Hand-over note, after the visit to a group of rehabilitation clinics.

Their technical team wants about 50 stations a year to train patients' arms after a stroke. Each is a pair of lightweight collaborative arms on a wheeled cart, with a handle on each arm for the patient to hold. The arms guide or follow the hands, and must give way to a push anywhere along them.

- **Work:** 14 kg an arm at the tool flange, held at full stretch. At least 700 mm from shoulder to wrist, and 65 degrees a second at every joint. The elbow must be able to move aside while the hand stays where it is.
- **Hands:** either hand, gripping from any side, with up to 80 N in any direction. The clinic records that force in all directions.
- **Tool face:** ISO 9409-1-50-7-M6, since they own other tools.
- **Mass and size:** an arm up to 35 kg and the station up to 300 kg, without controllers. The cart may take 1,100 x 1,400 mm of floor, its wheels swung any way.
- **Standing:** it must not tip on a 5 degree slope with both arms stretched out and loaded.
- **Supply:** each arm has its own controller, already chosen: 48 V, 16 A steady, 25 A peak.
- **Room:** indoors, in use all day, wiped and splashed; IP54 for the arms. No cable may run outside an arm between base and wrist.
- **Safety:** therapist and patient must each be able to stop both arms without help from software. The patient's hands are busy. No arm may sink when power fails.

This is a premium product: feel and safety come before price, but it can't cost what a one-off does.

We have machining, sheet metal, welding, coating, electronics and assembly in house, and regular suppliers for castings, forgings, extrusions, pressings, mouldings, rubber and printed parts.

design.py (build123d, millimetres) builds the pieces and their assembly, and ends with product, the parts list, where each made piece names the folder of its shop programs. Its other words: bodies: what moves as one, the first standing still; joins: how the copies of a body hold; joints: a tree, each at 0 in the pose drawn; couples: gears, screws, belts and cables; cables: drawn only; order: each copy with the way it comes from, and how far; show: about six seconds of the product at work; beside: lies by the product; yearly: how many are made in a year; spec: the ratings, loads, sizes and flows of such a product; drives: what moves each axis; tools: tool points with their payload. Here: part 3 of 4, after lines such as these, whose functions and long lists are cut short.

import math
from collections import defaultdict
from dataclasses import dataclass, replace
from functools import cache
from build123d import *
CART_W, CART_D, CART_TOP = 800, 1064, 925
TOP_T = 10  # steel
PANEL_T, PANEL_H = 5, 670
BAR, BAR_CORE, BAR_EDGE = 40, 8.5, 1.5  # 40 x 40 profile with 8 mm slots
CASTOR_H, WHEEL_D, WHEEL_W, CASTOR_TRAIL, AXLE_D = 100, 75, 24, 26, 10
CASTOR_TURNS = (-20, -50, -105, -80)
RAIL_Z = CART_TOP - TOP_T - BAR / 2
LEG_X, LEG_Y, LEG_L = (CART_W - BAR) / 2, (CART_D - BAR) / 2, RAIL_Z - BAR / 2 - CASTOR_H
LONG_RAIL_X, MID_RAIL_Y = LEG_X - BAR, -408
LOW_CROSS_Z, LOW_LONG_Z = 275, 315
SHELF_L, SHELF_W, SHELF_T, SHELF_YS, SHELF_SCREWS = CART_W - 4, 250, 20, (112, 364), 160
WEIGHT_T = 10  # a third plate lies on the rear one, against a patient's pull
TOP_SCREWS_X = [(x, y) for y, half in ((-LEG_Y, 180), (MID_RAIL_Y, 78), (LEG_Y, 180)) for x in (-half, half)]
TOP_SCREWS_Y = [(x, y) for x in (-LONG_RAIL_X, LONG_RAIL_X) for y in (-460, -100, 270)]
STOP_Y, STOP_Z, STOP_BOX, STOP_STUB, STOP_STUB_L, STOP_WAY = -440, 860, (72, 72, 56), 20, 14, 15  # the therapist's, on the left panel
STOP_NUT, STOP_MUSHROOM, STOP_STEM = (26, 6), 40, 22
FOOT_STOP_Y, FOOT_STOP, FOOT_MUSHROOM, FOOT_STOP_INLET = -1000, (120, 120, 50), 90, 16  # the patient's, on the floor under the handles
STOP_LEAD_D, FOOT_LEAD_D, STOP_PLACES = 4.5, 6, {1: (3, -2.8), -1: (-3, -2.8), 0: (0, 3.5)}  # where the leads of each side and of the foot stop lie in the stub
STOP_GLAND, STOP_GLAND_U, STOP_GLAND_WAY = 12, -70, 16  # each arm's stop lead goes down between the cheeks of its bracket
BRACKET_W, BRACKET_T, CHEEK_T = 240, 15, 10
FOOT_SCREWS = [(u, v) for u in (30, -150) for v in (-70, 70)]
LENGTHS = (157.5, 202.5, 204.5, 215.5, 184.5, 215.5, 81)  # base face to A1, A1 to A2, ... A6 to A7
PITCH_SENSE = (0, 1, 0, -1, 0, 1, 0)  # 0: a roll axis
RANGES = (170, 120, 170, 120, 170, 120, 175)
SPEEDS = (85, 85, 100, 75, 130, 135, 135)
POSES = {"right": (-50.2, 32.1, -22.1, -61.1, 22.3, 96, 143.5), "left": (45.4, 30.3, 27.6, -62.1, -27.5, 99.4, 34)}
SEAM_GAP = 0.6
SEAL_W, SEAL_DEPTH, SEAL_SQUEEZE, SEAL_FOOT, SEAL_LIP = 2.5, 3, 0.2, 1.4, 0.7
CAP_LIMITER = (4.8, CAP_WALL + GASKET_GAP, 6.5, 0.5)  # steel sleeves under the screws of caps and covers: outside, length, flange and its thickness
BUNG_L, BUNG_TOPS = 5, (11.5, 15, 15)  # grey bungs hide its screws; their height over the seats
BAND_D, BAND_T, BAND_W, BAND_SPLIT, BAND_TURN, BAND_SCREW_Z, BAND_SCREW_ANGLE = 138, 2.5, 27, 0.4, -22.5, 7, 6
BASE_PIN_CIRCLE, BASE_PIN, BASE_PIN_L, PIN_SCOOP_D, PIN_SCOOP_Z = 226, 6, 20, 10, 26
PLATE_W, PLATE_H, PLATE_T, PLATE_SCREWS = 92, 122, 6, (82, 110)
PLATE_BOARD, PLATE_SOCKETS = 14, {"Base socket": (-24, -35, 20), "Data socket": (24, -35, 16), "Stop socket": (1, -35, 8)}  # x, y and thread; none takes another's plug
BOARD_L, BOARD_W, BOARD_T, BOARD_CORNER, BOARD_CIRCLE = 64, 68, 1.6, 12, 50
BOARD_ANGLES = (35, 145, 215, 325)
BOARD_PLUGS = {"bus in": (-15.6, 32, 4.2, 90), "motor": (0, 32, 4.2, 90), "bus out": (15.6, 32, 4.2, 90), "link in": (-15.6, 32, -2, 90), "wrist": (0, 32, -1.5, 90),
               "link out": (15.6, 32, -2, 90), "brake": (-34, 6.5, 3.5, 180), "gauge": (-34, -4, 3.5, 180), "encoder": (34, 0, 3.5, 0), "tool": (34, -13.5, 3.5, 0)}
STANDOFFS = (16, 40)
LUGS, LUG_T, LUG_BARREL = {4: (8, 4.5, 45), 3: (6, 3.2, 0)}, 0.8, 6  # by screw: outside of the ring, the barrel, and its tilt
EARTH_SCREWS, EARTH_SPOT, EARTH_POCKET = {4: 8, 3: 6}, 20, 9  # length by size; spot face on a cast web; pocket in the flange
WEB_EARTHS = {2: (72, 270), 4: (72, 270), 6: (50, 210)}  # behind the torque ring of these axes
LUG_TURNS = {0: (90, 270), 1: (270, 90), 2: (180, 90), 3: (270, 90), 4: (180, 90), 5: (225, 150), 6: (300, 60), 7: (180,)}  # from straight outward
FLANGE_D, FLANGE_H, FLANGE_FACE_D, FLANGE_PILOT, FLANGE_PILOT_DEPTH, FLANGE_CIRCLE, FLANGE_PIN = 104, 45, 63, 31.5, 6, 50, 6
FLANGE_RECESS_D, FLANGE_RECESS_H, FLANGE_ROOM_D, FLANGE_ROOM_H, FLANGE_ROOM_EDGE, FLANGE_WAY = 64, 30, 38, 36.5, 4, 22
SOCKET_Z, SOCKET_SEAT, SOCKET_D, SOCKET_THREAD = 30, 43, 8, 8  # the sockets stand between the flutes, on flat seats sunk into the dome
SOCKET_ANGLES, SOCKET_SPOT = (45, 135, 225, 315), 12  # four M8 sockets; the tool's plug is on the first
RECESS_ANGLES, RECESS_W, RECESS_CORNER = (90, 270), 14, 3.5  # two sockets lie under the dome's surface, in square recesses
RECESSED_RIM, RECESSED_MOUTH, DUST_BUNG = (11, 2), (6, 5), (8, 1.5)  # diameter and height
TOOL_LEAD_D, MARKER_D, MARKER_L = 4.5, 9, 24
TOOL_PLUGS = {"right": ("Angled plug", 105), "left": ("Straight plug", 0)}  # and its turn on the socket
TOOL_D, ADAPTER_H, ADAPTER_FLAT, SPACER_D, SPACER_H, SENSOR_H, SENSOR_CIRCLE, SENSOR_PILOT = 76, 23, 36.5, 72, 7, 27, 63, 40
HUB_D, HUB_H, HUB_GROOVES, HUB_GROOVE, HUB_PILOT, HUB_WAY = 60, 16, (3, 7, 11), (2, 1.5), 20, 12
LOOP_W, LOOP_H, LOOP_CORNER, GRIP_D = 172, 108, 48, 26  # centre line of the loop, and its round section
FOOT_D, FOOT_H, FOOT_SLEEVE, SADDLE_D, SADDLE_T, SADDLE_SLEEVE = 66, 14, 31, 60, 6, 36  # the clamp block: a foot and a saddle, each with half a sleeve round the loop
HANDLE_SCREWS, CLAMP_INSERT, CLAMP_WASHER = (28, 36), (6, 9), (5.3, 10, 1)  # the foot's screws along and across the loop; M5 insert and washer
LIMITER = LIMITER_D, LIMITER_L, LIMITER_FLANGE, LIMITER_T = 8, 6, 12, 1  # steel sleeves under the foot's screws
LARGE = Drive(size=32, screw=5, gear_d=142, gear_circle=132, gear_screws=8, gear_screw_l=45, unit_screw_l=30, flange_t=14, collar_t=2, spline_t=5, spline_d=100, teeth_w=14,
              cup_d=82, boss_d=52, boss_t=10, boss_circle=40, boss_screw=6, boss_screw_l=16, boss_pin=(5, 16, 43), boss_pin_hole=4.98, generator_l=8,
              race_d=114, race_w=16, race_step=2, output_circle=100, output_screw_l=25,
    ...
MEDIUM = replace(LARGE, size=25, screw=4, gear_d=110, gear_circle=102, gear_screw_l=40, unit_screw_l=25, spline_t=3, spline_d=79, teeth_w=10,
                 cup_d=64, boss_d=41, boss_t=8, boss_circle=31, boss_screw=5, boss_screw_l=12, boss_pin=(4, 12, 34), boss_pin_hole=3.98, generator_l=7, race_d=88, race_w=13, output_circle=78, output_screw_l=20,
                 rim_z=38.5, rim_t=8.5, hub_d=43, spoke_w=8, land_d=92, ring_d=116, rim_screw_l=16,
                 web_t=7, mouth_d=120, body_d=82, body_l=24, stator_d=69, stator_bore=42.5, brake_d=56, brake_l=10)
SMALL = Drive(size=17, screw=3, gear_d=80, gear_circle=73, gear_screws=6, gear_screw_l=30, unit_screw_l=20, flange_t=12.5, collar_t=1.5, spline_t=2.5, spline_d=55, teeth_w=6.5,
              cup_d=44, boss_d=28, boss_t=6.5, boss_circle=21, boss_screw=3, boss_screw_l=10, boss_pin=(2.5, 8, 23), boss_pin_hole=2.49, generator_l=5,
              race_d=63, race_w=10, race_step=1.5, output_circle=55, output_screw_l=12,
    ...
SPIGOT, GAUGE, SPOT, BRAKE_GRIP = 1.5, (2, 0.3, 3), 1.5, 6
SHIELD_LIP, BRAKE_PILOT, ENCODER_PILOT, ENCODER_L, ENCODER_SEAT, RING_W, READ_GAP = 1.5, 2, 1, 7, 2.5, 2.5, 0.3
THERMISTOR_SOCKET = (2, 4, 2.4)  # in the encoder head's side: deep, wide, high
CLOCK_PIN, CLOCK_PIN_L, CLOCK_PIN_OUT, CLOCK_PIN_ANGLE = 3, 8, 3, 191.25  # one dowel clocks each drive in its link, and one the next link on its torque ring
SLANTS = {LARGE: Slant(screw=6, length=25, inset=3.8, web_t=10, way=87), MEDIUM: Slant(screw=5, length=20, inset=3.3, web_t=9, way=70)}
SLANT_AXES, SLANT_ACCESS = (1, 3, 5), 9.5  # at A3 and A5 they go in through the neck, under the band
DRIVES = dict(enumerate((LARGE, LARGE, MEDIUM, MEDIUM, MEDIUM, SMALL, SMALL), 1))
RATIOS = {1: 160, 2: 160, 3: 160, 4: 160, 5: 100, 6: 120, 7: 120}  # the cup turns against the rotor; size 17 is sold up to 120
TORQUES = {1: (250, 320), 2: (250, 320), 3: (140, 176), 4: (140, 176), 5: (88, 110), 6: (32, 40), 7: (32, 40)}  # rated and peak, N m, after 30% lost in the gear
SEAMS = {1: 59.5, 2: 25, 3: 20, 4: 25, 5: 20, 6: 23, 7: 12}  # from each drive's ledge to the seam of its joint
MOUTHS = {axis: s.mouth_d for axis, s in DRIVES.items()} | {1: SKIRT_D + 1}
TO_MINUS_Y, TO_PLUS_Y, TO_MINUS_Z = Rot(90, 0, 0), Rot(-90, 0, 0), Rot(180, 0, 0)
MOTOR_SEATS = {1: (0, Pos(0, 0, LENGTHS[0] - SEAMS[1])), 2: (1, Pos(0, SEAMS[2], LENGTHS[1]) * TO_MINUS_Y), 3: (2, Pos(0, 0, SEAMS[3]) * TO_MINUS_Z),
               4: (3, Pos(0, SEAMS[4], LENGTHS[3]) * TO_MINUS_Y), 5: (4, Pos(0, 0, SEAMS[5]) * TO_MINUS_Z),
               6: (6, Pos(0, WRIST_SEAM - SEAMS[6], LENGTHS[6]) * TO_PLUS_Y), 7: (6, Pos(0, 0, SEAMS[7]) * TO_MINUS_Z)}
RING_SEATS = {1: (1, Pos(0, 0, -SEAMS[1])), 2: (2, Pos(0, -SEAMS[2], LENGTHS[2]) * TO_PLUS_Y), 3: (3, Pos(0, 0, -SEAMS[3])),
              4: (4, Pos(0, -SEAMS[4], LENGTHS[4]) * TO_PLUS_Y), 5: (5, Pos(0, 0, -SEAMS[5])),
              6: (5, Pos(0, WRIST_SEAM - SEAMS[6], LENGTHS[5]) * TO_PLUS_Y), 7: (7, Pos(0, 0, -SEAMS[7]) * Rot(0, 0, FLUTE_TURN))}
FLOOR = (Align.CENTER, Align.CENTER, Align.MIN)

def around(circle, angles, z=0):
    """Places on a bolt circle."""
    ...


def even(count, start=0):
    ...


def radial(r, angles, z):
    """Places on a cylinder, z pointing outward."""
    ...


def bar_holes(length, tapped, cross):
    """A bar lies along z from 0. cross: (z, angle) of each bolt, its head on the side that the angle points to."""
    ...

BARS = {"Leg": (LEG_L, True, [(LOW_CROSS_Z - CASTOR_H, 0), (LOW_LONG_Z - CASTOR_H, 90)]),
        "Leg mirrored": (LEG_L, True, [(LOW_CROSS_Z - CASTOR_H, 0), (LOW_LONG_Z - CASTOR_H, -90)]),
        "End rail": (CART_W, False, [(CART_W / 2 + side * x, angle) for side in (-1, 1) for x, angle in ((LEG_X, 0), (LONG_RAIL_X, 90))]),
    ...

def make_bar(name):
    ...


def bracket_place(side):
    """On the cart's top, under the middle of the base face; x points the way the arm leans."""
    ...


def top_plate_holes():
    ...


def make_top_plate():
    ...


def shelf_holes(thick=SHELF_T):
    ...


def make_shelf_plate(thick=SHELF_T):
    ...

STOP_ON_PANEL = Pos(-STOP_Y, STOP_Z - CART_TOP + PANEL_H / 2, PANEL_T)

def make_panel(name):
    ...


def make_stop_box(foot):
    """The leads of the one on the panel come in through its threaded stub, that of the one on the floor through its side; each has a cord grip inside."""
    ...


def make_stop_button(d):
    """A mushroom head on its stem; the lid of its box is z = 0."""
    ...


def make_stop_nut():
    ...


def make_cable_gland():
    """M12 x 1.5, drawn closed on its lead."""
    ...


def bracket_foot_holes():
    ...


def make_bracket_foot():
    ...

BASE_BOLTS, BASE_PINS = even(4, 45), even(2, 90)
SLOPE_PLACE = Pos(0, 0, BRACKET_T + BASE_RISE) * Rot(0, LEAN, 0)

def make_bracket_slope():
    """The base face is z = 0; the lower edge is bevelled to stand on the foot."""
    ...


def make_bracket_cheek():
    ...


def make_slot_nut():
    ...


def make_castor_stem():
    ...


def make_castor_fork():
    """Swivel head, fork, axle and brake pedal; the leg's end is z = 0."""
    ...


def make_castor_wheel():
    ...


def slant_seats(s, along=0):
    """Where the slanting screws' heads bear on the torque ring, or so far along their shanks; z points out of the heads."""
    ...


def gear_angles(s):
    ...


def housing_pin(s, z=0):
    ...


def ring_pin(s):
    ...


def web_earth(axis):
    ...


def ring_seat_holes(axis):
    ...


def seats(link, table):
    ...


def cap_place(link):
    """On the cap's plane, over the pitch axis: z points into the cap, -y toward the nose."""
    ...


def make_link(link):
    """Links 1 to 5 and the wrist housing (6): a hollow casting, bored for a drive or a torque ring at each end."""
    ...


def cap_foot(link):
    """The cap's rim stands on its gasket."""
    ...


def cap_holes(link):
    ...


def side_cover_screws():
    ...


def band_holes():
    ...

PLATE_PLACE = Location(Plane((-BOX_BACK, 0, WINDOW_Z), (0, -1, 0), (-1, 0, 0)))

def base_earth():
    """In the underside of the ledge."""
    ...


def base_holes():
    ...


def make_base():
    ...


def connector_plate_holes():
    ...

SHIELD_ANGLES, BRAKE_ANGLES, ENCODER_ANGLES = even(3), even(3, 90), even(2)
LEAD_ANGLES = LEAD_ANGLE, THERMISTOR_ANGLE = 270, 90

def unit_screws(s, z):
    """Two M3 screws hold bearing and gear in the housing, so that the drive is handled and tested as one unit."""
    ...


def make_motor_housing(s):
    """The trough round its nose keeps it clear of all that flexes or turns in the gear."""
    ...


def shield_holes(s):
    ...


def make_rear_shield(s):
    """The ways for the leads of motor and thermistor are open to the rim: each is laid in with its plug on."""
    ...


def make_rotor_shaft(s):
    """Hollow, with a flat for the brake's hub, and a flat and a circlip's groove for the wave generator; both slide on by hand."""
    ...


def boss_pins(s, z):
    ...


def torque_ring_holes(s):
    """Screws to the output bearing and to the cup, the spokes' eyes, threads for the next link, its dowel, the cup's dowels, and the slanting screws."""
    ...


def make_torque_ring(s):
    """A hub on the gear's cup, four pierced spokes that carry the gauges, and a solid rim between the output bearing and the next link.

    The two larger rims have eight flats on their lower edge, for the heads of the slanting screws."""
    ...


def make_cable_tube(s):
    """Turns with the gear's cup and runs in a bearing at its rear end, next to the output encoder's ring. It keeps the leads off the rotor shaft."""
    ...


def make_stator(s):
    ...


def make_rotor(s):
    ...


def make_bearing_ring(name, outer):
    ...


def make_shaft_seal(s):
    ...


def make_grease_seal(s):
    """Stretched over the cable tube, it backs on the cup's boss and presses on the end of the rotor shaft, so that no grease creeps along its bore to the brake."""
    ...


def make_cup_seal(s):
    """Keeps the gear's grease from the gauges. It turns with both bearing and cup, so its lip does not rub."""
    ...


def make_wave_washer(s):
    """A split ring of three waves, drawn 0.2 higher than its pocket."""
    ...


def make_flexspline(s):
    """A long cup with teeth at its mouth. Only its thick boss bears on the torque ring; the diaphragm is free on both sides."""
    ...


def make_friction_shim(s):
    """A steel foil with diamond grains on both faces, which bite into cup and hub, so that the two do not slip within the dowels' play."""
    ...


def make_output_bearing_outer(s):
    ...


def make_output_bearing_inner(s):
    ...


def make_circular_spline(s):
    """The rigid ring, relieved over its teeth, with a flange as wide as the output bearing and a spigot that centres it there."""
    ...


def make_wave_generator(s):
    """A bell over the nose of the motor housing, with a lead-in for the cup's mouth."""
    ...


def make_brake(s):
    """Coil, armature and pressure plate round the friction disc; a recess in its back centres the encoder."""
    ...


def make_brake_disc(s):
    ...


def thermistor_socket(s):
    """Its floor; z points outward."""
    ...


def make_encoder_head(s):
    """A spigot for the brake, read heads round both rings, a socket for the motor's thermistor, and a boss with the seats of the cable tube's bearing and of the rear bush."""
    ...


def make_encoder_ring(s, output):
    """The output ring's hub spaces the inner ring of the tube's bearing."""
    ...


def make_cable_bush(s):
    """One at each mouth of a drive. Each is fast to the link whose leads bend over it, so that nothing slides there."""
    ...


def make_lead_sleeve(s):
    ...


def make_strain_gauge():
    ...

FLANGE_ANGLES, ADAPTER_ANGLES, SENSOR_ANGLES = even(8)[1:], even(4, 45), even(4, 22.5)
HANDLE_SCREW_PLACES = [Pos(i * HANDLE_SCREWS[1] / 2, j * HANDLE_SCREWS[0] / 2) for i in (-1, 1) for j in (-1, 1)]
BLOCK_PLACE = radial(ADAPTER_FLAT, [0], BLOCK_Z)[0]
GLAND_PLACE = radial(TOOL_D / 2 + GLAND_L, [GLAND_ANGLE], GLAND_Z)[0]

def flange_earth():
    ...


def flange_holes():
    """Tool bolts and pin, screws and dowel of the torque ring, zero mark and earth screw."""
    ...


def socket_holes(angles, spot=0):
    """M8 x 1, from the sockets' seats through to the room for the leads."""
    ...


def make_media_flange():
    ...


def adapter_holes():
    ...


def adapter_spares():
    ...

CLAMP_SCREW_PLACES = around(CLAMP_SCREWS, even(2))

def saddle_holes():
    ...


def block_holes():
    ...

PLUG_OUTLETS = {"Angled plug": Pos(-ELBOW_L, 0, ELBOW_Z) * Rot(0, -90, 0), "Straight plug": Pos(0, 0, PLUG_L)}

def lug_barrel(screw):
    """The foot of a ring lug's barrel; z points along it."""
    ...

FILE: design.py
def make_ring_lug(screw):
    outside, barrel, _ = LUGS[screw]
    with BuildPart() as lug:
        with BuildSketch():
            Circle(outside / 2)
            Rectangle(outside / 2 + 3.5, barrel - 0.5, align=(Align.MIN, Align.CENTER))
            Circle(screw / 2 + 0.15, mode=Mode.SUBTRACT)
        extrude(amount=LUG_T)
        with Locations(lug_barrel(screw)):
            Cylinder(barrel / 2, LUG_BARREL, align=FLOOR)
    return lug.part


STANDOFF_STUDS, STANDOFF_THREAD = dict(zip(STANDOFFS, (6, 4.5))), 7  # the long one's stud ends inside the A6 rear shield


def make_standoff(length):
    with BuildPart() as standoff:
        with BuildSketch():
            RegularPolygon(2.5, 6, major_radius=False)
        extrude(amount=length)
        Cylinder(1.5, STANDOFF_STUDS[length], align=(Align.CENTER, Align.CENTER, Align.MAX))
        with Locations((0, 0, length)):
            Hole(1.5, STANDOFF_THREAD)
    return standoff.part


# ================================================================ the copies: where they lie, what holds them, in what order they go in
PLACES, BODIES, JOINS, JOINTS, COUPLES, MOTORS, TOOLS, CABLES = defaultdict(list), {"cart": []}, [], [], [], [], [], []


def put(piece, place, body):
    """Adds a copy, and gives its name."""
    PLACES[piece].append(place)
    BODIES.setdefault(body, []).append(f"{piece}-{len(PLACES[piece])}")
    return BODIES[body][-1]


def join(how, *pairs):
    JOINS.extend([a, b, how] for a, b in pairs)


def xyz(vector):
    return [round(v, 4) for v in vector]


def step(copies, place, travel):
    """The copies come in against the z of `place`, or along it if travel is negative."""
    return {"put": [copies] if isinstance(copies, str) else copies, "from": xyz(Plane(place).z_dir * math.copysign(1, travel)), "travel": abs(travel)}


def group(name, steps, place, travel):
    return [{"group": name, "steps": steps}, step("@" + name, place, travel)]


def screws(d, length, places, body, kind="Screw", well=0):
    """Screws with their heads at these places; parallel ones share a step, unless each comes down a well of its own.

    Those in the drives are class 12.9. Those that clamp metal in the arms go in with medium threadlocker; those of caps, covers, handles and earth lugs go in dry."""
    steps = [step(put(f"{kind} M{d}x{length}", p, body), p, length + 2 + well) for p in places]
    return steps if well or any(s["from"] != steps[0]["from"] for s in steps) else [steps[0] | {"put": [s["put"][0] for s in steps]}]


def plug_in(name, socket, body):
    """A plug with its nut, on the socket at this place."""
    return step([put(f"{name} nut", socket, body), put(name, socket, body)], socket, 12)


def heads(frame, holes):
    """Where the screws of a pattern of holes bear."""
    return [frame * p * Pos(0, 0, -holes.head[1] if holes.head else 0) for p in holes.places]


def hinge(name, on, place, sense=1, **more):
    JOINTS.append({"name": name, "type": "hinge", "on": on, "moves": name, "at": xyz(place.position), "axis": xyz(Plane(place).z_dir * sense), **more})


def lay_bar(name, start, along, x_dir):
    place = Location(Plane(start, x_dir, along))
    return put(name, place, "cart"), place


def bolts_through(name, place):
    return [s for holes in bar_holes(*BARS[name]) if holes.head for s in screws(10, 45, heads(place, holes), "cart")]

def build_cart():
    X, Y, Z, floor = Vector(1, 0, 0), Vector(0, 1, 0), Vector(0, 0, 1), Location()
    inner_x, inner_y = LEG_X - BAR / 2, LEG_Y - BAR / 2

    def with_nuts(name, start, along, x_dir, spots):
        """A rail with slot nuts in its upper slot; they slide in from its end."""
        bar, place = lay_bar(name, start, along, x_dir)
        nuts = [put("Slot nut", Pos(x, y, start[2] + BAR / 2) * Rot(0, 0, 90 * abs(along.Y)), "cart") for x, y in sorted(spots, key=lambda p: Vector(p).dot(along))]
        return bar, place, [{"put": [bar]}, *[step(nut, place, BARS[name][0]) for nut in nuts]]

    _, _, order = with_nuts("Middle rail", (BAR / 2 - LONG_RAIL_X, MID_RAIL_Y, RAIL_Z), X, Z, [p for p in TOP_SCREWS_X if p[1] == MID_RAIL_Y])
    for side in (-1, 1):
        bar, place, steps = with_nuts("Top rail", (side * LONG_RAIL_X, -inner_y, RAIL_Z), Y, X * side, [p for p in TOP_SCREWS_Y if p[0] * side > 0])
        order += group(bar, steps, floor, 60) + bolts_through("Top rail", place)
    leg_bolts = []
    for side in (-1, 1):
        bar, place, steps = with_nuts("End rail", (side * CART_W / 2, side * LEG_Y, RAIL_Z), X * -side, Z, [p for p in TOP_SCREWS_X if p[1] == side * LEG_Y])
        bolts = bolts_through("End rail", place)
        order += group(bar, steps, floor, 60) + bolts[1::2]
        leg_bolts += bolts[::2]
    legs = []
    for (i, j), turn in zip(((-1, -1), (1, -1), (1, 1), (-1, 1)), CASTOR_TURNS):
        name = "Leg" if i == j else "Leg mirrored"
        leg, place = lay_bar(name, (i * LEG_X, j * LEG_Y, CASTOR_H), Z, X * i)
        legs.append((name, place))
        swivel, top = f"castor {len(legs)}", Pos(i * LEG_X, j * LEG_Y, CASTOR_H) * Rot(0, 0, turn)
        axle = top * Pos(-CASTOR_TRAIL, 0, WHEEL_D / 2 - CASTOR_H) * TO_PLUS_Y
        castor = [put("Castor stem", top, "cart"), put("Castor fork", top, swivel), put("Castor wheel", axle, swivel + " wheel")]
        hinge(swivel, "cart", top)
        hinge(swivel + " wheel", swivel, axle)
        order += [step(leg, floor, -30), step(castor, floor, -30)]
    order += leg_bolts
    shelves = [Pos(0, y, LOW_LONG_Z + BAR / 2) for y in SHELF_YS]
    shelf_screws = [p for shelf in shelves for p in heads(shelf, shelf_holes()[0])]
    for side in (-1, 1):
        bar, _, steps = with_nuts("Side rail", (side * LEG_X, -inner_y, LOW_LONG_Z), Y, Z, [(p.position.X, p.position.Y) for p in shelf_screws if p.position.X * side > 0])
        order += [step(lay_bar("Cross rail", (-inner_x, side * LEG_Y, LOW_CROSS_Z), X, Z)[0], TO_PLUS_Y, side * 60), *group(bar, steps, Rot(0, 90, 0), side * 60)]
    order += [s for name, place in legs for s in bolts_through(name, place)]
    order += [step(put("Shelf plate", shelf, "cart"), Rot(0, 90, 0), CART_W + 20) for shelf in shelves] + screws(6, 30, shelf_screws[:4], "cart", "Sunk screw")
    weight = shelves[-1] * Pos(0, 0, SHELF_T)  # its longer screws hold the rear shelf plate too
    order += [step(put("Weight plate", weight, "cart"), Rot(0, 90, 0), CART_W + 20), *screws(6, 40, heads(weight, shelf_holes(WEIGHT_T)[0]), "cart", "Sunk screw")]

    top = Pos(0, 0, CART_TOP - TOP_T)
    deck = [{"put": [put("Top plate", top, "cart")]}]
    for side in (1, -1):
        place = bracket_place(side)
        foot, slope = put("Bracket foot", place, "cart"), put("Bracket slope", place * SLOPE_PLACE, "cart")
        cheeks = [put("Bracket cheek", place * Pos(0, y, BRACKET_T) * TO_MINUS_Y, "cart") for y in (BRACKET_W / 2, CHEEK_T - BRACKET_W / 2)]
        join("weld", (foot, slope), *[(cheek, plate) for cheek in cheeks for plate in (foot, slope)])  # MIG
        deck += group(foot, [{"put": [foot]}, step(cheeks, floor, 30), step(slope, floor, 60)], floor, 30)
        deck += screws(10, 25, [place * Pos(u, v, -TOP_T) * TO_MINUS_Z for u, v in FOOT_SCREWS], "cart")
        deck.append(step(put("Cable gland", place * bracket_foot_holes()[1].places[0], "cart"), floor, 12))
    order += group("deck", deck, floor, 60) + screws(6, 20, heads(top, top_plate_holes()[0]), "cart", "Sunk screw")

    middle = CART_TOP - PANEL_H / 2
    for name, place, posts in (("Side panel", Plane((CART_W / 2, 0, middle), Y, X), ("Leg mirrored-1", "Leg-2")), ("Stop panel", Plane((-CART_W / 2, 0, middle), -Y, -X), ("Leg-1", "Leg mirrored-2")),
                               ("Front panel", Plane((0, -CART_D / 2, middle), X, -Y), ("Leg-1", "Leg mirrored-1"))):
        panel = put(name, Location(place), "cart")
        join("glue", *[(panel, post) for post in posts])  # double-sided foam tape
        order.append(step(panel, Location(place), 30))
    box, pedal = PLACES["Stop panel"][0] * STOP_ON_PANEL, Pos(0, FOOT_STOP_Y)
    return [*order, step([put("Stop box", box, "cart"), put("Stop button", box * Pos(0, 0, STOP_BOX[2]), "cart")], box, 20),
            step(put("Stop box nut", box * Pos(0, 0, -PANEL_T) * TO_MINUS_Z, "cart"), box, -15),
            step([put("Foot stop", pedal, "floor"), put("Foot stop button", pedal * Pos(0, 0, FOOT_STOP[2]), "floor")], floor, 20)]


def arm_frames(side, pose):
    frames = [bracket_place(side) * SLOPE_PLACE]
    for length, sense, angle in zip(LENGTHS, PITCH_SENSE, pose):
        frames.append(frames[-1] * Pos(0, 0, length) * (Rot(0, sense * angle, 0) if sense else Rot(0, 0, angle)))
    return frames


def piece_places(frames):
    """Base, links and flange, each in its own coordinates."""
    half_turn = Rot(0, 0, 180)
    return [frames[0], frames[1] * half_turn, frames[2] * Pos(0, 0, LENGTHS[2]) * Rot(0, 180, 0), frames[3], frames[4] * Pos(0, 0, LENGTHS[4]) * TO_MINUS_Z,
            frames[5] * half_turn, frames[6] * Pos(0, 0, LENGTHS[6]) * TO_MINUS_Z, frames[7]]


CLOCK_DOWEL, BUSHES = f"Dowel {CLOCK_PIN}x{CLOCK_PIN_L}", {LARGE: 14, MEDIUM: 14, SMALL: 10}  # a bush is named for the bundle that it takes
# The earth screw of the base, each link and the flange. Links 1 and 3 and the wrist housing have theirs on the drive that is screwed to their bare ledge.
EARTHS = ({0: base_earth(), 7: flange_earth()} | {RING_SEATS[axis][0]: web_earth(axis).at(RING_SEATS[axis][1]) for axis in WEB_EARTHS}
          | {MOTOR_SEATS[axis][0]: shield_holes(DRIVES[axis])[3].at(MOTOR_SEATS[axis][1]) for axis in WEB_EARTHS})


class Arm:
    """Places one arm's pieces, from the base out."""

    def __init__(self, name, side):
        self.name, self.pose, self.bracket = name, POSES[name], f"Bracket slope-{1 if side > 0 else 2}"
        self.frames = arm_frames(side, self.pose)
        self.at = piece_places(self.frames)
        self.body = ["cart"] + [f"{name} A{axis}" for axis in DRIVES]
        self.motor = {axis: self.at[piece] * seat for axis, (piece, seat) in MOTOR_SEATS.items()}
        self.output = {axis: self.at[piece] * seat for axis, (piece, seat) in RING_SEATS.items()}
        self.fixed = {axis: self.body[piece] for axis, (piece, _) in MOTOR_SEATS.items()}
        self.turning = {axis: self.body[piece] for axis, (piece, _) in RING_SEATS.items()}
        self.axis, self.boards, self.lugs = {}, {}, {}
        for axis, (sense, limit, angle) in enumerate(zip(PITCH_SENSE, RANGES, self.pose), 1):
            self.axis[axis] = self.frames[axis] * (Rot(-90 * sense, 0, 0))
            hinge(self.body[axis], self.body[axis - 1], self.axis[axis], range=[round(-limit - angle, 1), round(limit - angle, 1)])
        self.links = [put(piece, place, body) for piece, place, body in zip(("Base", *[f"Link {k}" for k in range(1, 6)], "Wrist housing", "Media flange"), self.at, self.body)]

    def earth(self, piece):
        seat, screw, body = heads(self.at[piece], EARTHS[piece])[0], EARTHS[piece].d, self.body[piece]
        self.lugs[piece] = [seat * Pos(0, 0, k * LUG_T) * Rot(0, 0, turn) for k, turn in enumerate(LUG_TURNS[piece])]
        return [*[step(put(f"Ring lug M{screw}", p, body), seat, 8) for p in self.lugs[piece]], *screws(screw, EARTH_SCREWS[screw], [self.lugs[piece][-1] * Pos(0, 0, LUG_T)], body)]

    def cartridge(self, axis):
        """A gear head and a motor, each built aside, joined by two screws; then brake and encoders."""
        s, at, out, fixed, turning, spins = DRIVES[axis], self.motor[axis], self.output[axis], self.fixed[axis], self.turning[axis], f"{self.body[axis]} rotor"
        gear = f"{s.size} fast" if axis == 5 else s.size

        def part(piece, body, place=at, size=s.size):
            return put(f"{piece} {size}", place, body)

        def bearing(name, z, inner):
            return [part(f"Bearing {side} ring", body, at * Pos(0, 0, z), name) for side, body in (("outer", fixed), ("inner", inner))]

        def from_behind(circle, angles, z):
            return [at * p * TO_MINUS_Z for p in around(circle, angles, z)]

        housing, stator, shield, seal = part("Motor housing", fixed), part("Stator", fixed), part("Rear shield", fixed), part("Shaft seal", fixed, at * Pos(0, 0, s.seal_z), s.journal)
        shaft, rotor, clip = part("Rotor shaft", spins), part("Rotor", spins), part("Circlip", spins, at * Pos(0, 0, s.clip_z), s.stub_d)
        front, rear, tail = bearing(s.bearing, s.front_bearing_z, spins), bearing(s.bearing, s.rear_bearing_z, spins), bearing(s.tube_bearing, s.tube_bearing_z, turning)
        brake = [part("Brake", fixed), part("Brake disc", spins)]
        head, motor_ring, output_ring = part("Encoder head", fixed), part("Motor encoder ring", spins), part("Output encoder ring", turning, out)
        cup, spline, generator = part("Flexspline", turning, out, gear), part("Circular spline", fixed, at, gear), part("Wave generator", spins, at, gear)
        races = [part("Output bearing outer ring", fixed), part("Output bearing inner ring", turning, out)]
        tube, bush = part("Cable tube", turning, out), part("Cable bush", fixed, at * Pos(0, 0, s.tail_z) * TO_MINUS_Z, BUSHES[s])
        grease_seal, cup_seal = part("Grease seal", turning, out * Pos(0, 0, s.boss_z), s.tube_seat), part("Cup seal", turning, out * Pos(0, 0, s.output_z))
        liners = [part("Lead sleeve", fixed, at * p, s.lead_hole) for p in around(2 * s.lead_r, LEAD_ANGLES, s.shield_back)]
        washer = part("Wave washer", fixed, at * Pos(0, 0, s.back + SHIELD_LIP), s.bearing_d)
        pin = put(CLOCK_DOWEL, at * housing_pin(s, -CLOCK_PIN_OUT)[0], fixed)
        # Retaining compound on its outer ring makes the front bearing the one that locates the rotor against the generator's thrust.
        join("glue", (stator, housing), (rotor, shaft), (front[0], housing), (generator, shaft), (brake[1], shaft), (motor_ring, shaft), (output_ring, tube), (tube, cup), (bush, head),
             *[(liner, shield) for liner in liners])
        join("press", (seal, housing), (pin, housing), (front[1], shaft), (rear[1], shaft), (grease_seal, tube), (cup_seal, races[1]), (tail[1], tube))
        join("clamp", (clip, shaft))
        hinge(spins, fixed, at)
        along = Plane(at).z_dir.dot(Plane(self.axis[axis]).z_dir) * (-1 if axis == 6 else 1)
        COUPLES.append({"follows": spins, "drive": self.body[axis], "ratio": -RATIOS[axis] * round(along), "between": [generator, spline if axis == 6 else cup], "unit": True})
        MOTORS.append({"joint": self.body[axis], "by": [stator, rotor], "rated": TORQUES[axis][0], "peak": TORQUES[axis][1], "speed": SPEEDS[axis - 1], "brake": True})
        # The round cup is meshed with its rigid ring in the open, on a jig that holds its boss true to the output bearing until the torque ring does.
        gear_head = [{"put": races}, step(cup_seal, at, 10), step(spline, at, -15),
                     *group(cup, [{"put": [cup]}, *group(tube, [{"put": [tube]}, step(grease_seal, at, 15)], at, -50)], at, s.rim_z - s.tail_z)]
        motor = [{"put": [housing]}, step(pin, at, -10), step(seal, at, -60), step(stator, at, -45),
                 *group(shaft, [{"put": [shaft]}, step(rotor, at, -60), step(rear, at, -40), step(front, at, 40)], at, -100),
                 *group(shield, [{"put": [shield]}, step(washer, at, 15), step(liners, at, -10)], at, -40),
                 *screws(s.shield_screw, s.shield_screw_l, from_behind(s.shield_circle, SHIELD_ANGLES, s.shield_back), fixed), step(generator, at, 35), step(clip, at, 20)]
        # The generator goes in last, through the cup's mouth, and is turned as it goes: the rotor has no brake yet.
        mesh = group(housing, motor, at, s.tail_z - s.boss_z - 5)
        mesh[-1]["turn"] = {"at": xyz(at.position), "axis": xyz(Plane(at).z_dir), "angle": 90}
        # The tube's bearing is pressed on while the cup's boss stands on the jig. No press load passes a bearing.
        return [*gear_head, *mesh, *screws(3, s.unit_screw_l, [at * p for p in unit_screws(s, s.race_top)], fixed),
                step(brake, at, -30), *screws(2.5, s.brake_screw_l, from_behind(s.brake_circle, BRAKE_ANGLES, s.back - BRAKE_GRIP), fixed), step(motor_ring, at, -15),
                step(output_ring, at, -15), step(tail, at, -10), *group(head, [{"put": [head]}, step(bush, at, -8)], at, -20),
                *screws(2.5, 8, from_behind(s.encoder_circle, ENCODER_ANGLES, s.encoder_z + ENCODER_SEAT), fixed), *(self.earth(MOTOR_SEATS[axis][0]) if axis in (2, 4) else [])]

    def torque_ring(self, axis):
        """The ring with its eight gauges, screwed to the output bearing, and dowelled and screwed to the gear's cup. It comes off again by these screws alone.

        The friction shim goes dry over the dowels. It carries the torque, also in a braked stop; the dowels clock the ring and back the shim up."""
        s, out, body = DRIVES[axis], self.output[axis], self.turning[axis]
        sensor, bush = put(f"Torque ring {s.size}", out, body), put(f"Cable bush {BUSHES[s]}", out * Pos(0, 0, s.top), body)
        pin = put(CLOCK_DOWEL, out * ring_pin(s)[0] * Pos(0, 0, CLOCK_PIN_OUT - CLOCK_PIN_L), body)
        flanks = [out * Rot(0, 0, a) * Pos(s.gauge_r, side * s.spoke_w / 2, s.gauge_z) * Rot(0, 0, 90 - side * 90) for a in even(4) for side in (1, -1)]
        gauges = [put("Strain gauge", flank, body) for flank in flanks]
        join("glue", (bush, sensor), *[(gauge, sensor) for gauge in gauges])
        dowels = [put(f"Hardened dowel {s.boss_pin[0]}x{s.boss_pin[1]}", out * p, body) for p in boss_pins(s, s.rim_z - s.boss_pin[1] / 2)]
        join("press", *[(dowel, sensor) for dowel in (pin, *dowels)])
        shim, (rim, hub) = put(f"Friction shim {s.size}", out, body), torque_ring_holes(s)[:2]
        return [*group(sensor, [{"put": [sensor]}, step(pin, out, 10), step(dowels, out, -12), step(gauges, out, 15), step(bush, out, 8), step(shim, out, -12)], out, 20),
                *screws(s.screw, s.output_screw_l, heads(out, rim), body), *screws(s.boss_screw, s.boss_screw_l, heads(out, hub), body)]

    def seam_seal(self, axis):
        seal = put(f"Seam seal {MOUTHS[axis]}", self.motor[axis] * Pos(0, 0, SEAMS[axis] - SEAM_GAP / 2 - SEAL_DEPTH), self.fixed[axis])
        join("glue", (seal, self.links[MOTOR_SEATS[axis][0]]))  # its lip runs on the next link's bare, greased seam face
        return step(seal, self.motor[axis], 10)

    def drive(self, axis):
        """A drive, screwed to the ledge of its link."""
        s, at = DRIVES[axis], self.motor[axis]
        return [self.seam_seal(axis), *group(f"{self.body[axis]} drive", self.cartridge(axis), at, SEAMS[axis] - s.tail_z + 10),
                *screws(s.screw, s.gear_screw_l, [at * p for p in around(s.gear_circle, gear_angles(s), s.race_top)], self.fixed[axis]), *self.torque_ring(axis)]

    def rim_screws(self, axis):
        s, out, body = DRIVES[axis], self.output[axis], self.turning[axis]
        if axis in SLANT_AXES:
            return screws(SLANTS[s].screw, SLANTS[s].length, [out * p for p in slant_seats(s)], body, well=10)
        return screws(s.screw, s.rim_screw_l, heads(self.at[7], flange_holes()[2]) if axis == 7 else heads(out, ring_seat_holes(axis)[0]), body)

    def bands(self, axis):
        steps = []
        for half in (self.at[axis] * Rot(0, 0, turn) for turn in even(2, BAND_TURN)):
            steps += [step(put("Band", half, self.body[axis]), half * TO_PLUS_Y, 80), *screws(2.5, 8, heads(half, band_holes()[0]), self.body[axis], "Sunk screw")]
        return steps

    def stack(self, place, body, axes, first):
        """The driver boards of these axes, one over the other on standoffs."""
        steps = []
        for axis, length in zip(axes, (first, STANDOFFS[0])):
            steps.append(step([put(f"Standoff {length}", place * p, body) for p in around(BOARD_CIRCLE, BOARD_ANGLES)], place, 8))
            self.boards[axis] = place * Pos(0, 0, length)
            steps.append(step(put("Driver board", self.boards[axis], body), place, 30))
            place = self.boards[axis] * Pos(0, 0, BOARD_T)
        return steps + screws(3, 6, [place * p for p in around(BOARD_CIRCLE, BOARD_ANGLES)], body)

    def lid(self, name, at, seats, link, way, travel, length, well=0):
        """A plastic cap or cover. Its screws clamp steel limiters against the link, and the limiters' flanges keep it down."""
        body = self.body[link]
        lid, limiters = put(name, at, body), [put("Cap limiter", p * Pos(0, 0, -CAP_LIMITER[1]), body) for p in seats]
        join("glue", *[(limiter, lid) for limiter in limiters])  # with epoxy, which leaves PC-ABS alone
        return lid, [*group(lid, [{"put": [lid]}, step(limiters, way, 30)], way, travel),
                     *screws(3, length, [p * Pos(0, 0, CAP_LIMITER[3]) for p in seats], body, "Bright screw", well)]

    def cap(self, link, name):
        at = self.at[link] * cap_foot(link)
        gasket = put(name.replace("cap", "gasket"), self.at[link] * cap_place(link), self.body[link])
        join("glue", (gasket, self.links[link]))
        return [step(gasket, at, 80), *self.lid(name, at, heads(at, cap_holes(link)), link, at, 80, 10)[1]]

    def base(self):
        at, plate = self.at[0], self.at[0] * PLATE_PLACE
        a1 = [*self.cartridge(1), *self.torque_ring(1), step(self.links[1], at, 30), *self.rim_screws(1)]
        steps = [{"put": [self.links[0]]}, self.seam_seal(1), *group(f"{self.body[1]} drive", a1, at, 140), *screws(5, 35, heads(at, base_holes()[0]), "cart"), *self.earth(0)]
        panel = [{"put": [put("Connector plate", plate, "cart")]}, step([put(name, plate * Pos(x, y, PLATE_T), "cart") for name, (x, y, _) in PLATE_SOCKETS.items()], plate, 15),
                 *self.stack(plate * Pos(0, PLATE_BOARD) * TO_MINUS_Z, "cart", [1], STANDOFFS[0])]
        steps += group(f"{self.name} connector plate", panel, plate, 50) + screws(4, 12, heads(plate, connector_plate_holes()[0]), "cart")
        pins = [put(name, at * p, "cart") for name, p in zip(("Dowel 6x20", "Diamond pin"), around(BASE_PIN_CIRCLE, BASE_PINS, -BASE_PIN_L / 2))]
        join("press", *[(pin, self.bracket) for pin in pins])
        self.stop_plug = plate * Pos(*PLATE_SOCKETS["Stop socket"][:2], PLATE_T) * Rot(0, 0, 90)
        return [step(pins, at, 15), *group(f"{self.name} base", steps, at, 30), *screws(10, 30, heads(at, base_holes()[1]), "cart", well=110),
                plug_in("Stop plug", self.stop_plug, "cart")]

    def limb(self, pitch, cap):
        """A pitch joint, the capped link that it turns, and the roll joint at that link's end."""
        s, roll = DRIVES[pitch], pitch + 1
        return [*self.drive(pitch), step(self.links[pitch], self.output[pitch], 45), *self.rim_screws(pitch), *self.earth(pitch),
                *self.drive(roll), step(self.links[roll], self.output[roll], 35), *self.rim_screws(roll), *self.bands(roll),
                *self.stack(self.output[pitch] * Pos(0, 0, s.top + s.web_t), self.body[pitch], [roll, pitch], STANDOFFS[0]), *self.cap(pitch, cap)]

    def wrist(self):
        steps = [{"put": [self.links[6]]}, *self.drive(6), *self.drive(7), *self.earth(6),
                 *self.stack(self.motor[6] * Pos(0, 0, SMALL.shield_back) * TO_MINUS_Z, self.body[6], [7, 6], STANDOFFS[1])]
        steps = [*group(f"{self.name} wrist", steps, self.output[6], -20), *self.rim_screws(6), *self.earth(5)]
        wells = [self.at[5] * p for p in side_cover_screws()]
        cover, closing = self.lid("Side cover", self.at[5], wells, 5, self.output[6], 30, 8, well=10)
        bungs = [put("Bung", well * Pos(0, 0, top), self.body[5]) for well, top in zip(wells, BUNG_TOPS)]
        join("press", *[(bung, cover) for bung in bungs])
        return [*steps, *closing, step(bungs, self.output[6], 8), *self.cap(6, "Wrist cap")]

    def flange(self):
        """The media flange with its sockets, and the tool's plug on the first of them."""
        at, body = self.at[7], self.body[7]
        (self.socket, *spares), recesses = heads(at, socket_holes(SOCKET_ANGLES)), heads(at, socket_holes(RECESS_ANGLES))
        trim = put("Flange ring", at * Pos(0, 0, SEAM_GAP / 2), body)
        join("glue", (trim, self.links[7]))
        steps = [{"put": [self.links[7]]}, step(trim, at, -10), *[step(put("Flange socket", p, body), p, 18) for p in (self.socket, *spares)]]
        for place in recesses:
            socket, bung = put("Recessed socket", place, body), put("Dust bung", place * Pos(0, 0, RECESSED_RIM[1]), body)
            join("press", (bung, socket))
            steps += [step(socket, place, 18), step(bung, place, 12)]
        plug, turn = TOOL_PLUGS[self.name]
        self.outlet = self.socket * Rot(0, 0, turn) * PLUG_OUTLETS[plug]
        return [*group(self.links[7], [*steps, *self.earth(7)], at, 30), *self.rim_screws(7), *[step(put("Socket cap", p, body), p, 12) for p in spares],
                plug_in(plug, self.socket * Rot(0, 0, turn), body), step(put("Marker sleeve", self.outlet, body), self.outlet, 10)]

    def tool(self):
        """Adapter with its connector block, spacer, force sensor and hub."""
        at, body = self.at[7], self.body[7]
        adapter = at * Pos(0, 0, FLANGE_H)
        spacer = adapter * Pos(0, 0, ADAPTER_H)
        self.sensor, self.hub = spacer * Pos(0, 0, SPACER_H), spacer * Pos(0, 0, SPACER_H + SENSOR_H)
        block, pin = adapter * BLOCK_PLACE, put("Dowel 6x12", adapter * Pos(FLANGE_CIRCLE / 2, 0, -6), body)
        join("press", (pin, self.links[7]))
        TOOLS.append({"on": self.links[7], "at": xyz(adapter.position), "payload_kg": 14})
        return [step(pin, at, 10), step(put("Tool adapter", adapter, body), at, 15), *screws(6, 20, heads(adapter, adapter_holes()[0]), body),
                *screws(4, 8, heads(adapter, adapter_spares()[0]), body, "Sunk screw"),
                step(put("Sensor spacer", spacer, body), at, 10), step(put("Force sensor", self.sensor, body), at, 10),
                *screws(4, 25, [self.sensor * p for p in around(SENSOR_CIRCLE, SENSOR_ANGLES, SENSOR_H - 17)], body),
                step(put("Socket block", block, body), block, 10), *screws(2.5, 20, heads(block, block_holes()), body), step(put("Handle hub", self.hub, body), at, 10)]

    def handle(self):
        """The clamp's foot is screwed through the hub to the force sensor. The loop is laid in it, and the saddle comes in through the loop."""
        at, body = self.hub * Pos(0, 0, HUB_H), self.body[7]
        middle, way = at * Pos(0, 0, FOOT_H), Plane(at)
        foot, saddle = put("Clamp foot", at, body), put("Clamp saddle", middle, body)
        limiters = [put("Compression limiter", at * p, body) for p in HANDLE_SCREW_PLACES]
        inserts = [put("Clamp insert", middle * p, body) for p in CLAMP_SCREW_PLACES]
        halves = [middle * Rot(0, 0, turn) * Location(Plane.YZ) for turn in even(2)]
        shells, seats = [put("Handle", half, body) for half in halves], heads(middle, saddle_holes())
        join("glue", shells, *[(limiter, foot) for limiter in limiters])  # the shells with solvent cement, the limiters with epoxy
        join("press", *[(insert, foot) for insert in inserts])  # set with heat
        steps = [*group(foot, [{"put": [foot]}, step(limiters, at, 20), step(inserts, at, 15)], at, 10),
                 *screws(5, 30, [at * Pos(0, 0, LIMITER_L + LIMITER_T) * p for p in HANDLE_SCREW_PLACES], body),
                 *group(shells[0], [{"put": shells[:1]}, step(shells[1], halves[1], 15)], at, 30),
                 {"put": [saddle], "path": [xyz(way.z_dir * GRIP_D), xyz(way.x_dir * FOOT_D)]}]
        for seat in seats:
            screw, washer = put("Screw M5x16", seat * Pos(0, 0, CLAMP_WASHER[2]), body), put("Clamp washer", seat, body)
            steps += group(screw, [{"put": [screw]}, step(washer, at, -20)], at, 30)
        return steps

    def build(self):
        return [*self.base(), *self.limb(2, "Shoulder cap"), *self.limb(4, "Elbow cap"), *self.wrist(), *self.flange(), *self.tool(), *self.handle()]


ORDER = build_cart()
BESIDE = BODIES.pop("floor")
ARMS = [Arm("right", 1), Arm("left", -1)]
for arm in ARMS:
    ORDER += arm.build()


# ================================================================ cables
BEND = 3.5  # diameters
LANES = {"bus": 180, "link": 90, "motor": 0, "gauge": 0, "encoder": 305, "brake": 250, "earth": 277}  # where each lead lies in a cable tube
LEAD_COLOURS = {"bus": "black rubber", "link": "#6a4a9a plastic", "motor": "#d9741c plastic", "brake": "#b02820 plastic", "encoder": "#3a8f4a plastic", "gauge": "#8a8d90 plastic",
                "tool": "black rubber", "earth": "#9fbf2a plastic", "stop": "#d8b81c plastic", "thermistor": "white plastic"}
BRAKE_LEAD_ANGLE, ENCODER_LEAD_ANGLE = 235, 305
BOARD_PIECES = {1: 0, 2: 2, 3: 2, 4: 4, 5: 4, 6: 6, 7: 6}

# Leads are bundles of loose, finely stranded cores in braided sleeving, so that a joint's turn lays them round each other and twists no jacket.
# Each is threaded with its plugs on, the largest plug first.
# Each lead: kind, diameter and its legs, one in each link that it passes. A leg: where it starts, how far it runs straight on,
# its corners in that link's coordinates, the straight run before its end, and where it ends. "rear" and "front" are the mouths of a cable tube.
LEADS = [
    ("bus", 5, [("power socket", 61, (-98, -47, -19), 23, "A1 bus in")]),
    ("bus", 5, [("A1 bus out", 24, 22, "A1 rear"), ("A1 front", 7, (4, 19, 48), (15, 45, 107), (41, 91, 219), 28, "A2 rear"), ("A2 front", 18, (17, 52, 159), 40, "A2 bus in")]),
    ("bus", 5, [("A2 bus out", 31, (6, 76, 116), 38, "A3 bus in")]),
    ("bus", 5, [("A3 bus out", 15, (13, 46, 112), 11, "A3 rear"), ("A3 front", 6, (-3, 73, 157), (-3, 90, 187), 28, "A4 rear"), ("A4 front", 18, (15, 39, 144), 53, "A4 bus in")]),
    ("bus", 5, [("A4 bus out", 29, (6, 62, 104), 35, "A5 bus in")]),
    ("bus", 3, [("A5 wrist", 4, (4, 32, 111), 5, "A5 rear"), ("A5 front", 5, (-4, 25, 62), (-4, 70, 123), (-4, 87, 172), 12, "A6 front"),
                ("A6 rear", 12, (-7, -15, 118), 28, "A6 wrist")]),
    ("bus", 3, [("A6 bus out", 20, 24, "A7 bus in")]),
    ("link", 3, [("data socket", 12, (-115, 8, 33), 6, "A1 link in")]),
    ("link", 3, [("A1 link out", 8, (-109, -4, 34), 12, "A1 rear"), ("A1 front", 3, (3, 19, 32), (10, 57, 112), (16, 97, 194), 11, "A2 rear"),
                ("A2 front", 13, (1, 50, 139), 7, "A2 link in")]),
    ("link", 3, [("A2 link out", 13, 30, "A3 link in")]),
    ("link", 3, [("A3 link out", 3, (22, 58, 127), 6, "A3 rear"), ("A3 front", 6, (2, 76, 148), (1, 92, 200), 11, "A4 rear"), ("A4 front", 11, (-8, 41, 144), 13, "A4 link in")]),
    ("link", 3, [("A4 link out", 5, (5, 46, 112), 7, "A5 link in")]),
    ("link", 3, [("A5 link out", 21, (2, 30, 81), 12, "A5 rear"), ("A5 front", 5, (4, 25, 62), (4, 70, 123), (4, 87, 172), 12, "A6 front"),
                ("A6 rear", 11, (0, -18, 130), 19, "A6 link in")]),
    ("link", 3, [("A6 link out", 12, 26, "A7 link in")]),
    ("tool", 3, [("A7 board", 29, (36, -21, 44), 22, "A7 rear"), ("A7 front", 18, 13, "flange")]),
    ("motor", 4, [("A1 stator", 11, (0, -44, 40), 24, "A1 board")]),
    ("motor", 4, [("A2 stator", 29, 30, "A2 rear"), ("A2 front", 16, (14, 47, 170), (12, 49, 150), 35, "A2 board")]),
    ("motor", 3.5, [("A3 stator", 14, (0, 61, 154), 9, "A3 board")]),
    ("motor", 3.5, [("A4 stator", 18, (6, 83, 191), 19, "A4 rear"), ("A4 front", 11, (-3, 40, 138), 29, "A4 board")]),
    ("motor", 3.5, [("A5 stator", 10, (2, 37, 93), (3, 43, 127), 11, "A5 board")]),
    ("motor", 2.5, [("A6 stator", 11, (3, -23, 131), 31, "A6 board")]),
    ("motor", 2.5, [("A7 stator", 13, (33, 15, 67), (14, -29, 135), 14, "A7 board")]),
    ("encoder", 2, [("A1 encoder", 13, (-9, -35, 47), 10, "A1 board")]),
    ("encoder", 2, [("A2 encoder", 16, (23, 90, 185), 9, "A2 rear"), ("A2 front", 11, (37, 56, 206), 15, "A2 board")]),
    ("encoder", 2, [("A3 encoder", 6, (39, 41, 111), 9, "A3 board")]),
    ("encoder", 2, [("A4 encoder", 14, (22, 82, 197), 9, "A4 rear"), ("A4 front", 13, (36, 43, 182), 14, "A4 board")]),
    ("encoder", 2, [("A5 encoder", 8, 15, "A5 board")]),
    ("encoder", 2, [("A6 encoder", 16, 14, "A6 board")]),
    ("encoder", 2, [("A7 encoder", 12, 14, "A7 board")]),
    ("brake", 1.6, [("A1 brake", 9, 15, "A1 board")]),
    ("brake", 1.6, [("A2 brake", 12, (-21, 84, 169), 8, "A2 rear"), ("A2 front", 4, (-36, 56, 203), 10, "A2 board")]),
    ("brake", 1.6, [("A3 brake", 8, 9, "A3 board")]),
    ("brake", 1.6, [("A4 brake", 10, (-17, 73, 187), 9, "A4 rear"), ("A4 front", 4, (-37, 44, 183), 10, "A4 board")]),
    ("brake", 1.6, [("A5 brake", 7, 9, "A5 board")]),
    ("brake", 1.6, [("A6 brake", 8, 16, "A6 board")]),
    ("brake", 1.6, [("A7 brake", 10, 11, "A7 board")]),
    ("gauge", 1.6, [("A1 gauges", 3, (6, 29, 4), 7, "A1 front"), ("A1 rear", 23, 10, "A1 board")]),
    ("gauge", 1.6, [("A2 gauges", 28, (-33, 77, 171), 11, "A2 board")]),
    ("gauge", 1.6, [("A3 gauges", 3, (8, 21, 31), 6, "A3 front"), ("A3 rear", 4, (-32, 51, 124), 13, "A3 board")]),

    ("gauge", 1.6, [("A4 gauges", 16, (-43, 39, 175), 7, "A4 board")]),
    ("gauge", 1.6, [("A5 gauges", 3, (8, 21, 31), 6, "A5 front"), ("A5 rear", 4, (-2, 29, 103), 17, "A5 board")]),
    ("gauge", 1.6, [("A6 gauges", 18, 4, "A6 front"), ("A6 rear", 11, (-36, -24, 79), 10, "A6 board")]),
    ("gauge", 1.6, [("A7 gauges", 4, (-1.3, 13.5, 27), 8, "A7 front"), ("A7 rear", 13, (16, -30, 40), (-21, -36, 49), 19, "A7 board")]),
    ("earth", 2.5, [("earth pin", 10, 10, "lug 0 in")]),
    ("earth", 2.5, [("lug 0 out", 23, 19, "A1 rear"), ("A1 front", 6, 7, "lug 1 in")]),
    ("earth", 2.5, [("lug 1 out", 9, 15, "A2 rear"), ("A2 front", 7, 10, "lug 2 in")]),
    ("earth", 2.5, [("lug 2 out", 8, (30, 50, 213), (25, 46, 122), 5, "A3 rear"), ("A3 front", 4, 6, "lug 3 in")]),
    ("earth", 2.5, [("lug 3 out", 6, (9, 86, 236), 8, "A4 rear"), ("A4 front", 6, 10, "lug 4 in")]),
    ("earth", 1.8, [("lug 4 out", 8, (15, 33, 111), 4, "A5 rear"), ("A5 front", 7, (-7, 68, 123), (-7, 89, 179), 2, "lug 5 in")]),
    ("earth", 1.8, [("lug 5 out", 5, 6, "A6 front"), ("A6 rear", 6, (-32, -12, 93), 8, "lug 6 in")]),
    ("earth", 1.8, [("lug 6 out", 11, 6, "A7 rear"), ("A7 front", 5, 4, "lug 7 in")]),
    ("stop", 2.5, [("stop socket", 9, 9, "stop pins")]),
    *[("thermistor", 1.2, [(f"A{axis} thermistor", s.stator_back - thermistor_socket(s).position.Z, s.lead_r - s.encoder_d / 2 + THERMISTOR_SOCKET[0], f"A{axis} thermistor socket")])
      for axis, s in DRIVES.items()],
]
# Where leads leave the backs of the sockets on the connector plate
PLATE_PINS = {"power socket": ("Base socket", 0, 0), "earth pin": ("Base socket", 0, 6), "data socket": ("Data socket", 0, 0), "stop pins": ("Data socket", -4.5, 0), "stop socket": ("Stop socket", 0, 0)}
# The stop leads: corners of the run from each plug to its gland, in the bracket's coordinates; those of the foot stop's lead, in the cart's
STOP_DROP = [(-140, 0, 150), (STOP_GLAND_U, 0, 80)]
FOOT_RUN = [(-330, STOP_Y, STOP_Z - STOP_PLACES[0][1]), (0, STOP_Y, 500), (0, STOP_Y, FOOT_LEAD_D / 2), (0, FOOT_STOP_Y + 200, FOOT_LEAD_D / 2)]
# The free loop from the plug to the force sensor: its corners in the flange's coordinates
TOOL_LOOPS = {"right": [(137, -3, 48), (165, -25, 110), (161, -75, 140), (120, -114, 126), (70, -98, 103)],
              "left": [(94, 90, 78), (73, 53, 115), (47, -4, 125), (31, -47, 66), (-28, -86, 40), (-47, -103, 98), (-3, -99, 141), (47, -71, 109)]}


def terminal(arm, name, kind, d):
    """The link that carries a lead's end, and its place; z points the way the lead leaves."""
    if name == "flange":
        return 7, arm.socket * Pos(SOCKET_Z - FLANGE_RECESS_H + d / 2 + 0.3, 0, -SOCKET_THREAD) * TO_MINUS_Z
    if name in PLATE_PINS:
        socket, x, y = PLATE_PINS[name]
        return 0, arm.at[0] * PLATE_PLACE * Pos(*PLATE_SOCKETS[socket][:2], PLATE_T - (SOCKET_THREAD if socket == "Stop socket" else 10)) * Pos(x, y) * TO_MINUS_Z
    if name.startswith("lug"):
        piece = int(name[4])
        return piece, arm.lugs[piece][name.endswith("out")] * lug_barrel(EARTHS[piece].d) * Pos(0, 0, LUG_BARREL)
    axis, what = int(name[1]), name[3:]
    s = DRIVES[axis]
    lane = Rot(0, 0, LANES[kind]) * Pos((s.tube_bore - d) / 2 - 1, 0) if kind in LANES else Location()
    on_motor = {"stator": around(2 * s.lead_r, [LEAD_ANGLE], s.stator_back)[0] * TO_MINUS_Z, "brake": radial(s.brake_d / 2, [BRAKE_LEAD_ANGLE], s.brake_z + 3)[0],
                "encoder": radial(s.encoder_d / 2, [ENCODER_LEAD_ANGLE], s.encoder_z + 3)[0], "rear": Pos(0, 0, s.tail_z + 1) * lane * TO_MINUS_Z,
                "thermistor": around(2 * s.lead_r, [THERMISTOR_ANGLE], s.stator_back)[0] * TO_MINUS_Z, "thermistor socket": thermistor_socket(s)}
    on_output = {"front": Pos(0, 0, s.top - 2) * lane, "gauges": Pos(*s.gauge_lead, s.gauge_z - 1)}
    if what in on_motor:
        return MOTOR_SEATS[axis][0], arm.motor[axis] * on_motor[what]
    if what in on_output:
        return RING_SEATS[axis][0], arm.output[axis] * on_output[what]
    x, y, z, facing = BOARD_PLUGS[kind if what == "board" else what]
    return BOARD_PIECES[axis], arm.boards[axis] * Pos(x, y, z) * Rot(0, 0, facing) * Rot(0, 90, 0)


def bent(body, start, corners, end, radius=None):
    """Points and directions along a line from start to end whose corners are rounded: to this radius, or as widely as they allow."""
    line = [start.position, *[c for k, c in enumerate(corners) if k == 0 or (c - corners[k - 1]).length > 0.1], end.position]
    points = [(line[0], Plane(start).z_dir)]
    for before, corner, after in zip(line, line[1:], line[2:]):
        u, v = (corner - before).normalized(), (after - corner).normalized()
        angle = math.radians(u.get_angle(v))
        if angle < 0.01:
            continue
        reach = radius * math.tan(angle / 2) if radius else min((corner - before).length, (after - corner).length) / 2
        r, inward, pieces = reach / math.tan(angle / 2), (v - u * v.dot(u)).normalized(), math.ceil(angle / math.radians(46))
        for a in (angle * k / pieces for k in range(pieces + 1)):
            points.append((corner - u * (reach - r * math.sin(a)) + inward * r * (1 - math.cos(a)), u * math.cos(a) + inward * math.sin(a)))
    points.append((line[-1], -Plane(end).z_dir))
    return [[body, xyz(p), xyz(way)] for k, (p, way) in enumerate(points) if k == 0 or (p - points[k - 1][0]).length > 0.05]


def ahead(place, distance):
    return (place * Pos(0, 0, distance)).position


def wire(arm):
    for kind, d, legs in LEADS:
        through = []
        for first, out, *corners, back, last in legs:
            (piece, start), (_, end) = terminal(arm, first, kind, d), terminal(arm, last, kind, d)
            corners = [ahead(start, out), *[(arm.at[piece] * Pos(*c)).position for c in corners], ahead(end, back)]
            through += bent(arm.body[piece], start, corners, end, BEND * d)
        CABLES.append({"d": d, "finish": LEAD_COLOURS[kind], "through": through})
    start, end = arm.outlet, arm.sensor * GLAND_PLACE
    corners = [ahead(start, 2 * MARKER_L), *[(arm.at[7] * Pos(*c)).position for c in TOOL_LOOPS[arm.name]], ahead(end, 20)]
    CABLES.append({"d": TOOL_LEAD_D, "finish": "black rubber", "through": bent(arm.body[7], start, corners, end)})


def wire_stops():
    """From each arm's stop plug through its gland to the stop box, and from there to the foot stop."""
    back = PLACES["Stop box"][0] * TO_MINUS_Z
    for arm, side in zip(ARMS, (1, -1)):
        bracket, start, end = bracket_place(side), arm.stop_plug * PLUG_OUTLETS["Angled plug"], back * Pos(*STOP_PLACES[side])
        corners = [ahead(start, 35), *[(bracket * Pos(*c)).position for c in (*STOP_DROP, (STOP_GLAND_U, 0, STOP_Z - CART_TOP))], ahead(end, 100)]
        CABLES.append({"d": STOP_LEAD_D, "finish": "black rubber", "through": bent("cart", start, corners, end, 5 * STOP_LEAD_D)})
    inlet = PLACES["Foot stop"][0] * Pos(0, FOOT_STOP[1] / 2 + 20, FOOT_STOP_INLET) * TO_PLUS_Y
    CABLES.append({"d": FOOT_LEAD_D, "finish": "black rubber", "through": bent("cart", back * Pos(*STOP_PLACES[0]), [*map(Vector, FOOT_RUN), ahead(inlet, 40)], inlet, 8 * FOOT_LEAD_D)})


for arm in ARMS:
    wire(arm)
wire_stops()


def copies(name, piece):
    return [place * piece for place in PLACES[name]]


if __name__ == "__main__":
    assembly = Compound(children=[
        *copies("Middle rail", make_bar("Middle rail")),  # Middle rail
        *copies("Slot nut", make_slot_nut()),  # Slot nut
        *copies("Top rail", make_bar("Top rail")),  # Top rail
        *copies("End rail", make_bar("End rail")),  # End rail
        *copies("Leg", make_bar("Leg")),  # Leg
        *copies("Castor stem", make_castor_stem()),  # Castor stem
        *copies("Castor fork", make_castor_fork()),  # Castor fork
        *copies("Castor wheel", make_castor_wheel()),  # Castor wheel
        *copies("Leg mirrored", make_bar("Leg mirrored")),  # Leg mirrored
        *copies("Side rail", make_bar("Side rail")),  # Side rail
        *copies("Cross rail", make_bar("Cross rail")),  # Cross rail
        *copies("Shelf plate", make_shelf_plate()),  # Shelf plate
        *copies("Weight plate", make_shelf_plate(WEIGHT_T)),  # Weight plate
        *copies("Top plate", make_top_plate()),  # Top plate
        *copies("Bracket foot", make_bracket_foot()),  # Bracket foot
        *copies("Bracket slope", make_bracket_slope()),  # Bracket slope
        *copies("Bracket cheek", make_bracket_cheek()),  # Bracket cheek
        *copies("Side panel", make_panel("Side panel")),  # Side panel
        *copies("Front panel", make_panel("Front panel")),  # Front panel
        *copies("Stop panel", make_panel("Stop panel")),  # Stop panel
        *copies("Stop box", make_stop_box(False)),  # Stop box
        *copies("Stop button", make_stop_button(STOP_MUSHROOM)),  # Stop button
        *copies("Stop box nut", make_stop_nut()),  # Stop box nut
        *copies("Foot stop", make_stop_box(True)),  # Foot stop
        *copies("Foot stop button", make_stop_button(FOOT_MUSHROOM)),  # Foot stop button
        *copies("Cable gland", make_cable_gland()),  # Cable gland
        *copies("Base", make_base()),  # Base
        *copies("Link 1", make_link(1)),  # Link 1
        *copies("Link 2", make_link(2)),  # Link 2
        *copies("Link 3", make_link(3)),  # Link 3
        *copies("Link 4", make_link(4)),  # Link 4
        *copies("Link 5", make_link(5)),  # Link 5
        *copies("Wrist housing", make_link(6)),  # Wrist housing
        *copies("Media flange", make_media_flange()),  # Media flange
        *copies("Motor housing 32", make_motor_housing(LARGE)),  # Motor housing 32
        *copies("Stator 32", make_stator(LARGE)),  # Stator 32
        *copies("Rear shield 32", make_rear_shield(LARGE)),  # Rear shield 32
        *copies("Shaft seal 25", make_shaft_seal(LARGE)),  # Shaft seal 25
        *copies("Rotor shaft 32", make_rotor_shaft(LARGE)),  # Rotor shaft 32
        *copies("Rotor 32", make_rotor(LARGE)),  # Rotor 32
        *copies("Bearing outer ring 6805", make_bearing_ring("6805", True)),  # Bearing outer ring 6805
        *copies("Bearing inner ring 6805", make_bearing_ring("6805", False)),  # Bearing inner ring 6805
        *copies("Brake 32", make_brake(LARGE)),  # Brake 32
        *copies("Brake disc 32", make_brake_disc(LARGE)),  # Brake disc 32
        *copies("Encoder head 32", make_encoder_head(LARGE)),  # Encoder head 32
        *copies("Motor encoder ring 32", make_encoder_ring(LARGE, False)),  # Motor encoder ring 32
        *copies("Output encoder ring 32", make_encoder_ring(LARGE, True)),  # Output encoder ring 32
        *copies("Flexspline 32", make_flexspline(LARGE)),  # Flexspline 32
        *copies("Circular spline 32", make_circular_spline(LARGE)),  # Circular spline 32
        *copies("Wave generator 32", make_wave_generator(LARGE)),  # Wave generator 32
        *copies("Output bearing outer ring 32", make_output_bearing_outer(LARGE)),  # Output bearing outer ring 32
        *copies("Output bearing inner ring 32", make_output_bearing_inner(LARGE)),  # Output bearing inner ring 32
        *copies("Lead sleeve 5", make_lead_sleeve(LARGE)),  # Lead sleeve 5
        *copies("Wave washer 37", make_wave_washer(LARGE)),  # Wave washer 37
        *copies("Torque ring 32", make_torque_ring(LARGE)),  # Torque ring 32
        *copies("Friction shim 32", make_friction_shim(LARGE)),  # Friction shim 32
        *copies("Cable tube 32", make_cable_tube(LARGE)),  # Cable tube 32
        *copies("Cable bush 14", make_cable_bush(LARGE)),  # Cable bush 14
        *copies("Strain gauge", make_strain_gauge()),  # Strain gauge
        *copies("Grease seal 17", make_grease_seal(LARGE)),  # Grease seal 17
        *copies("Cup seal 32", make_cup_seal(LARGE)),  # Cup seal 32
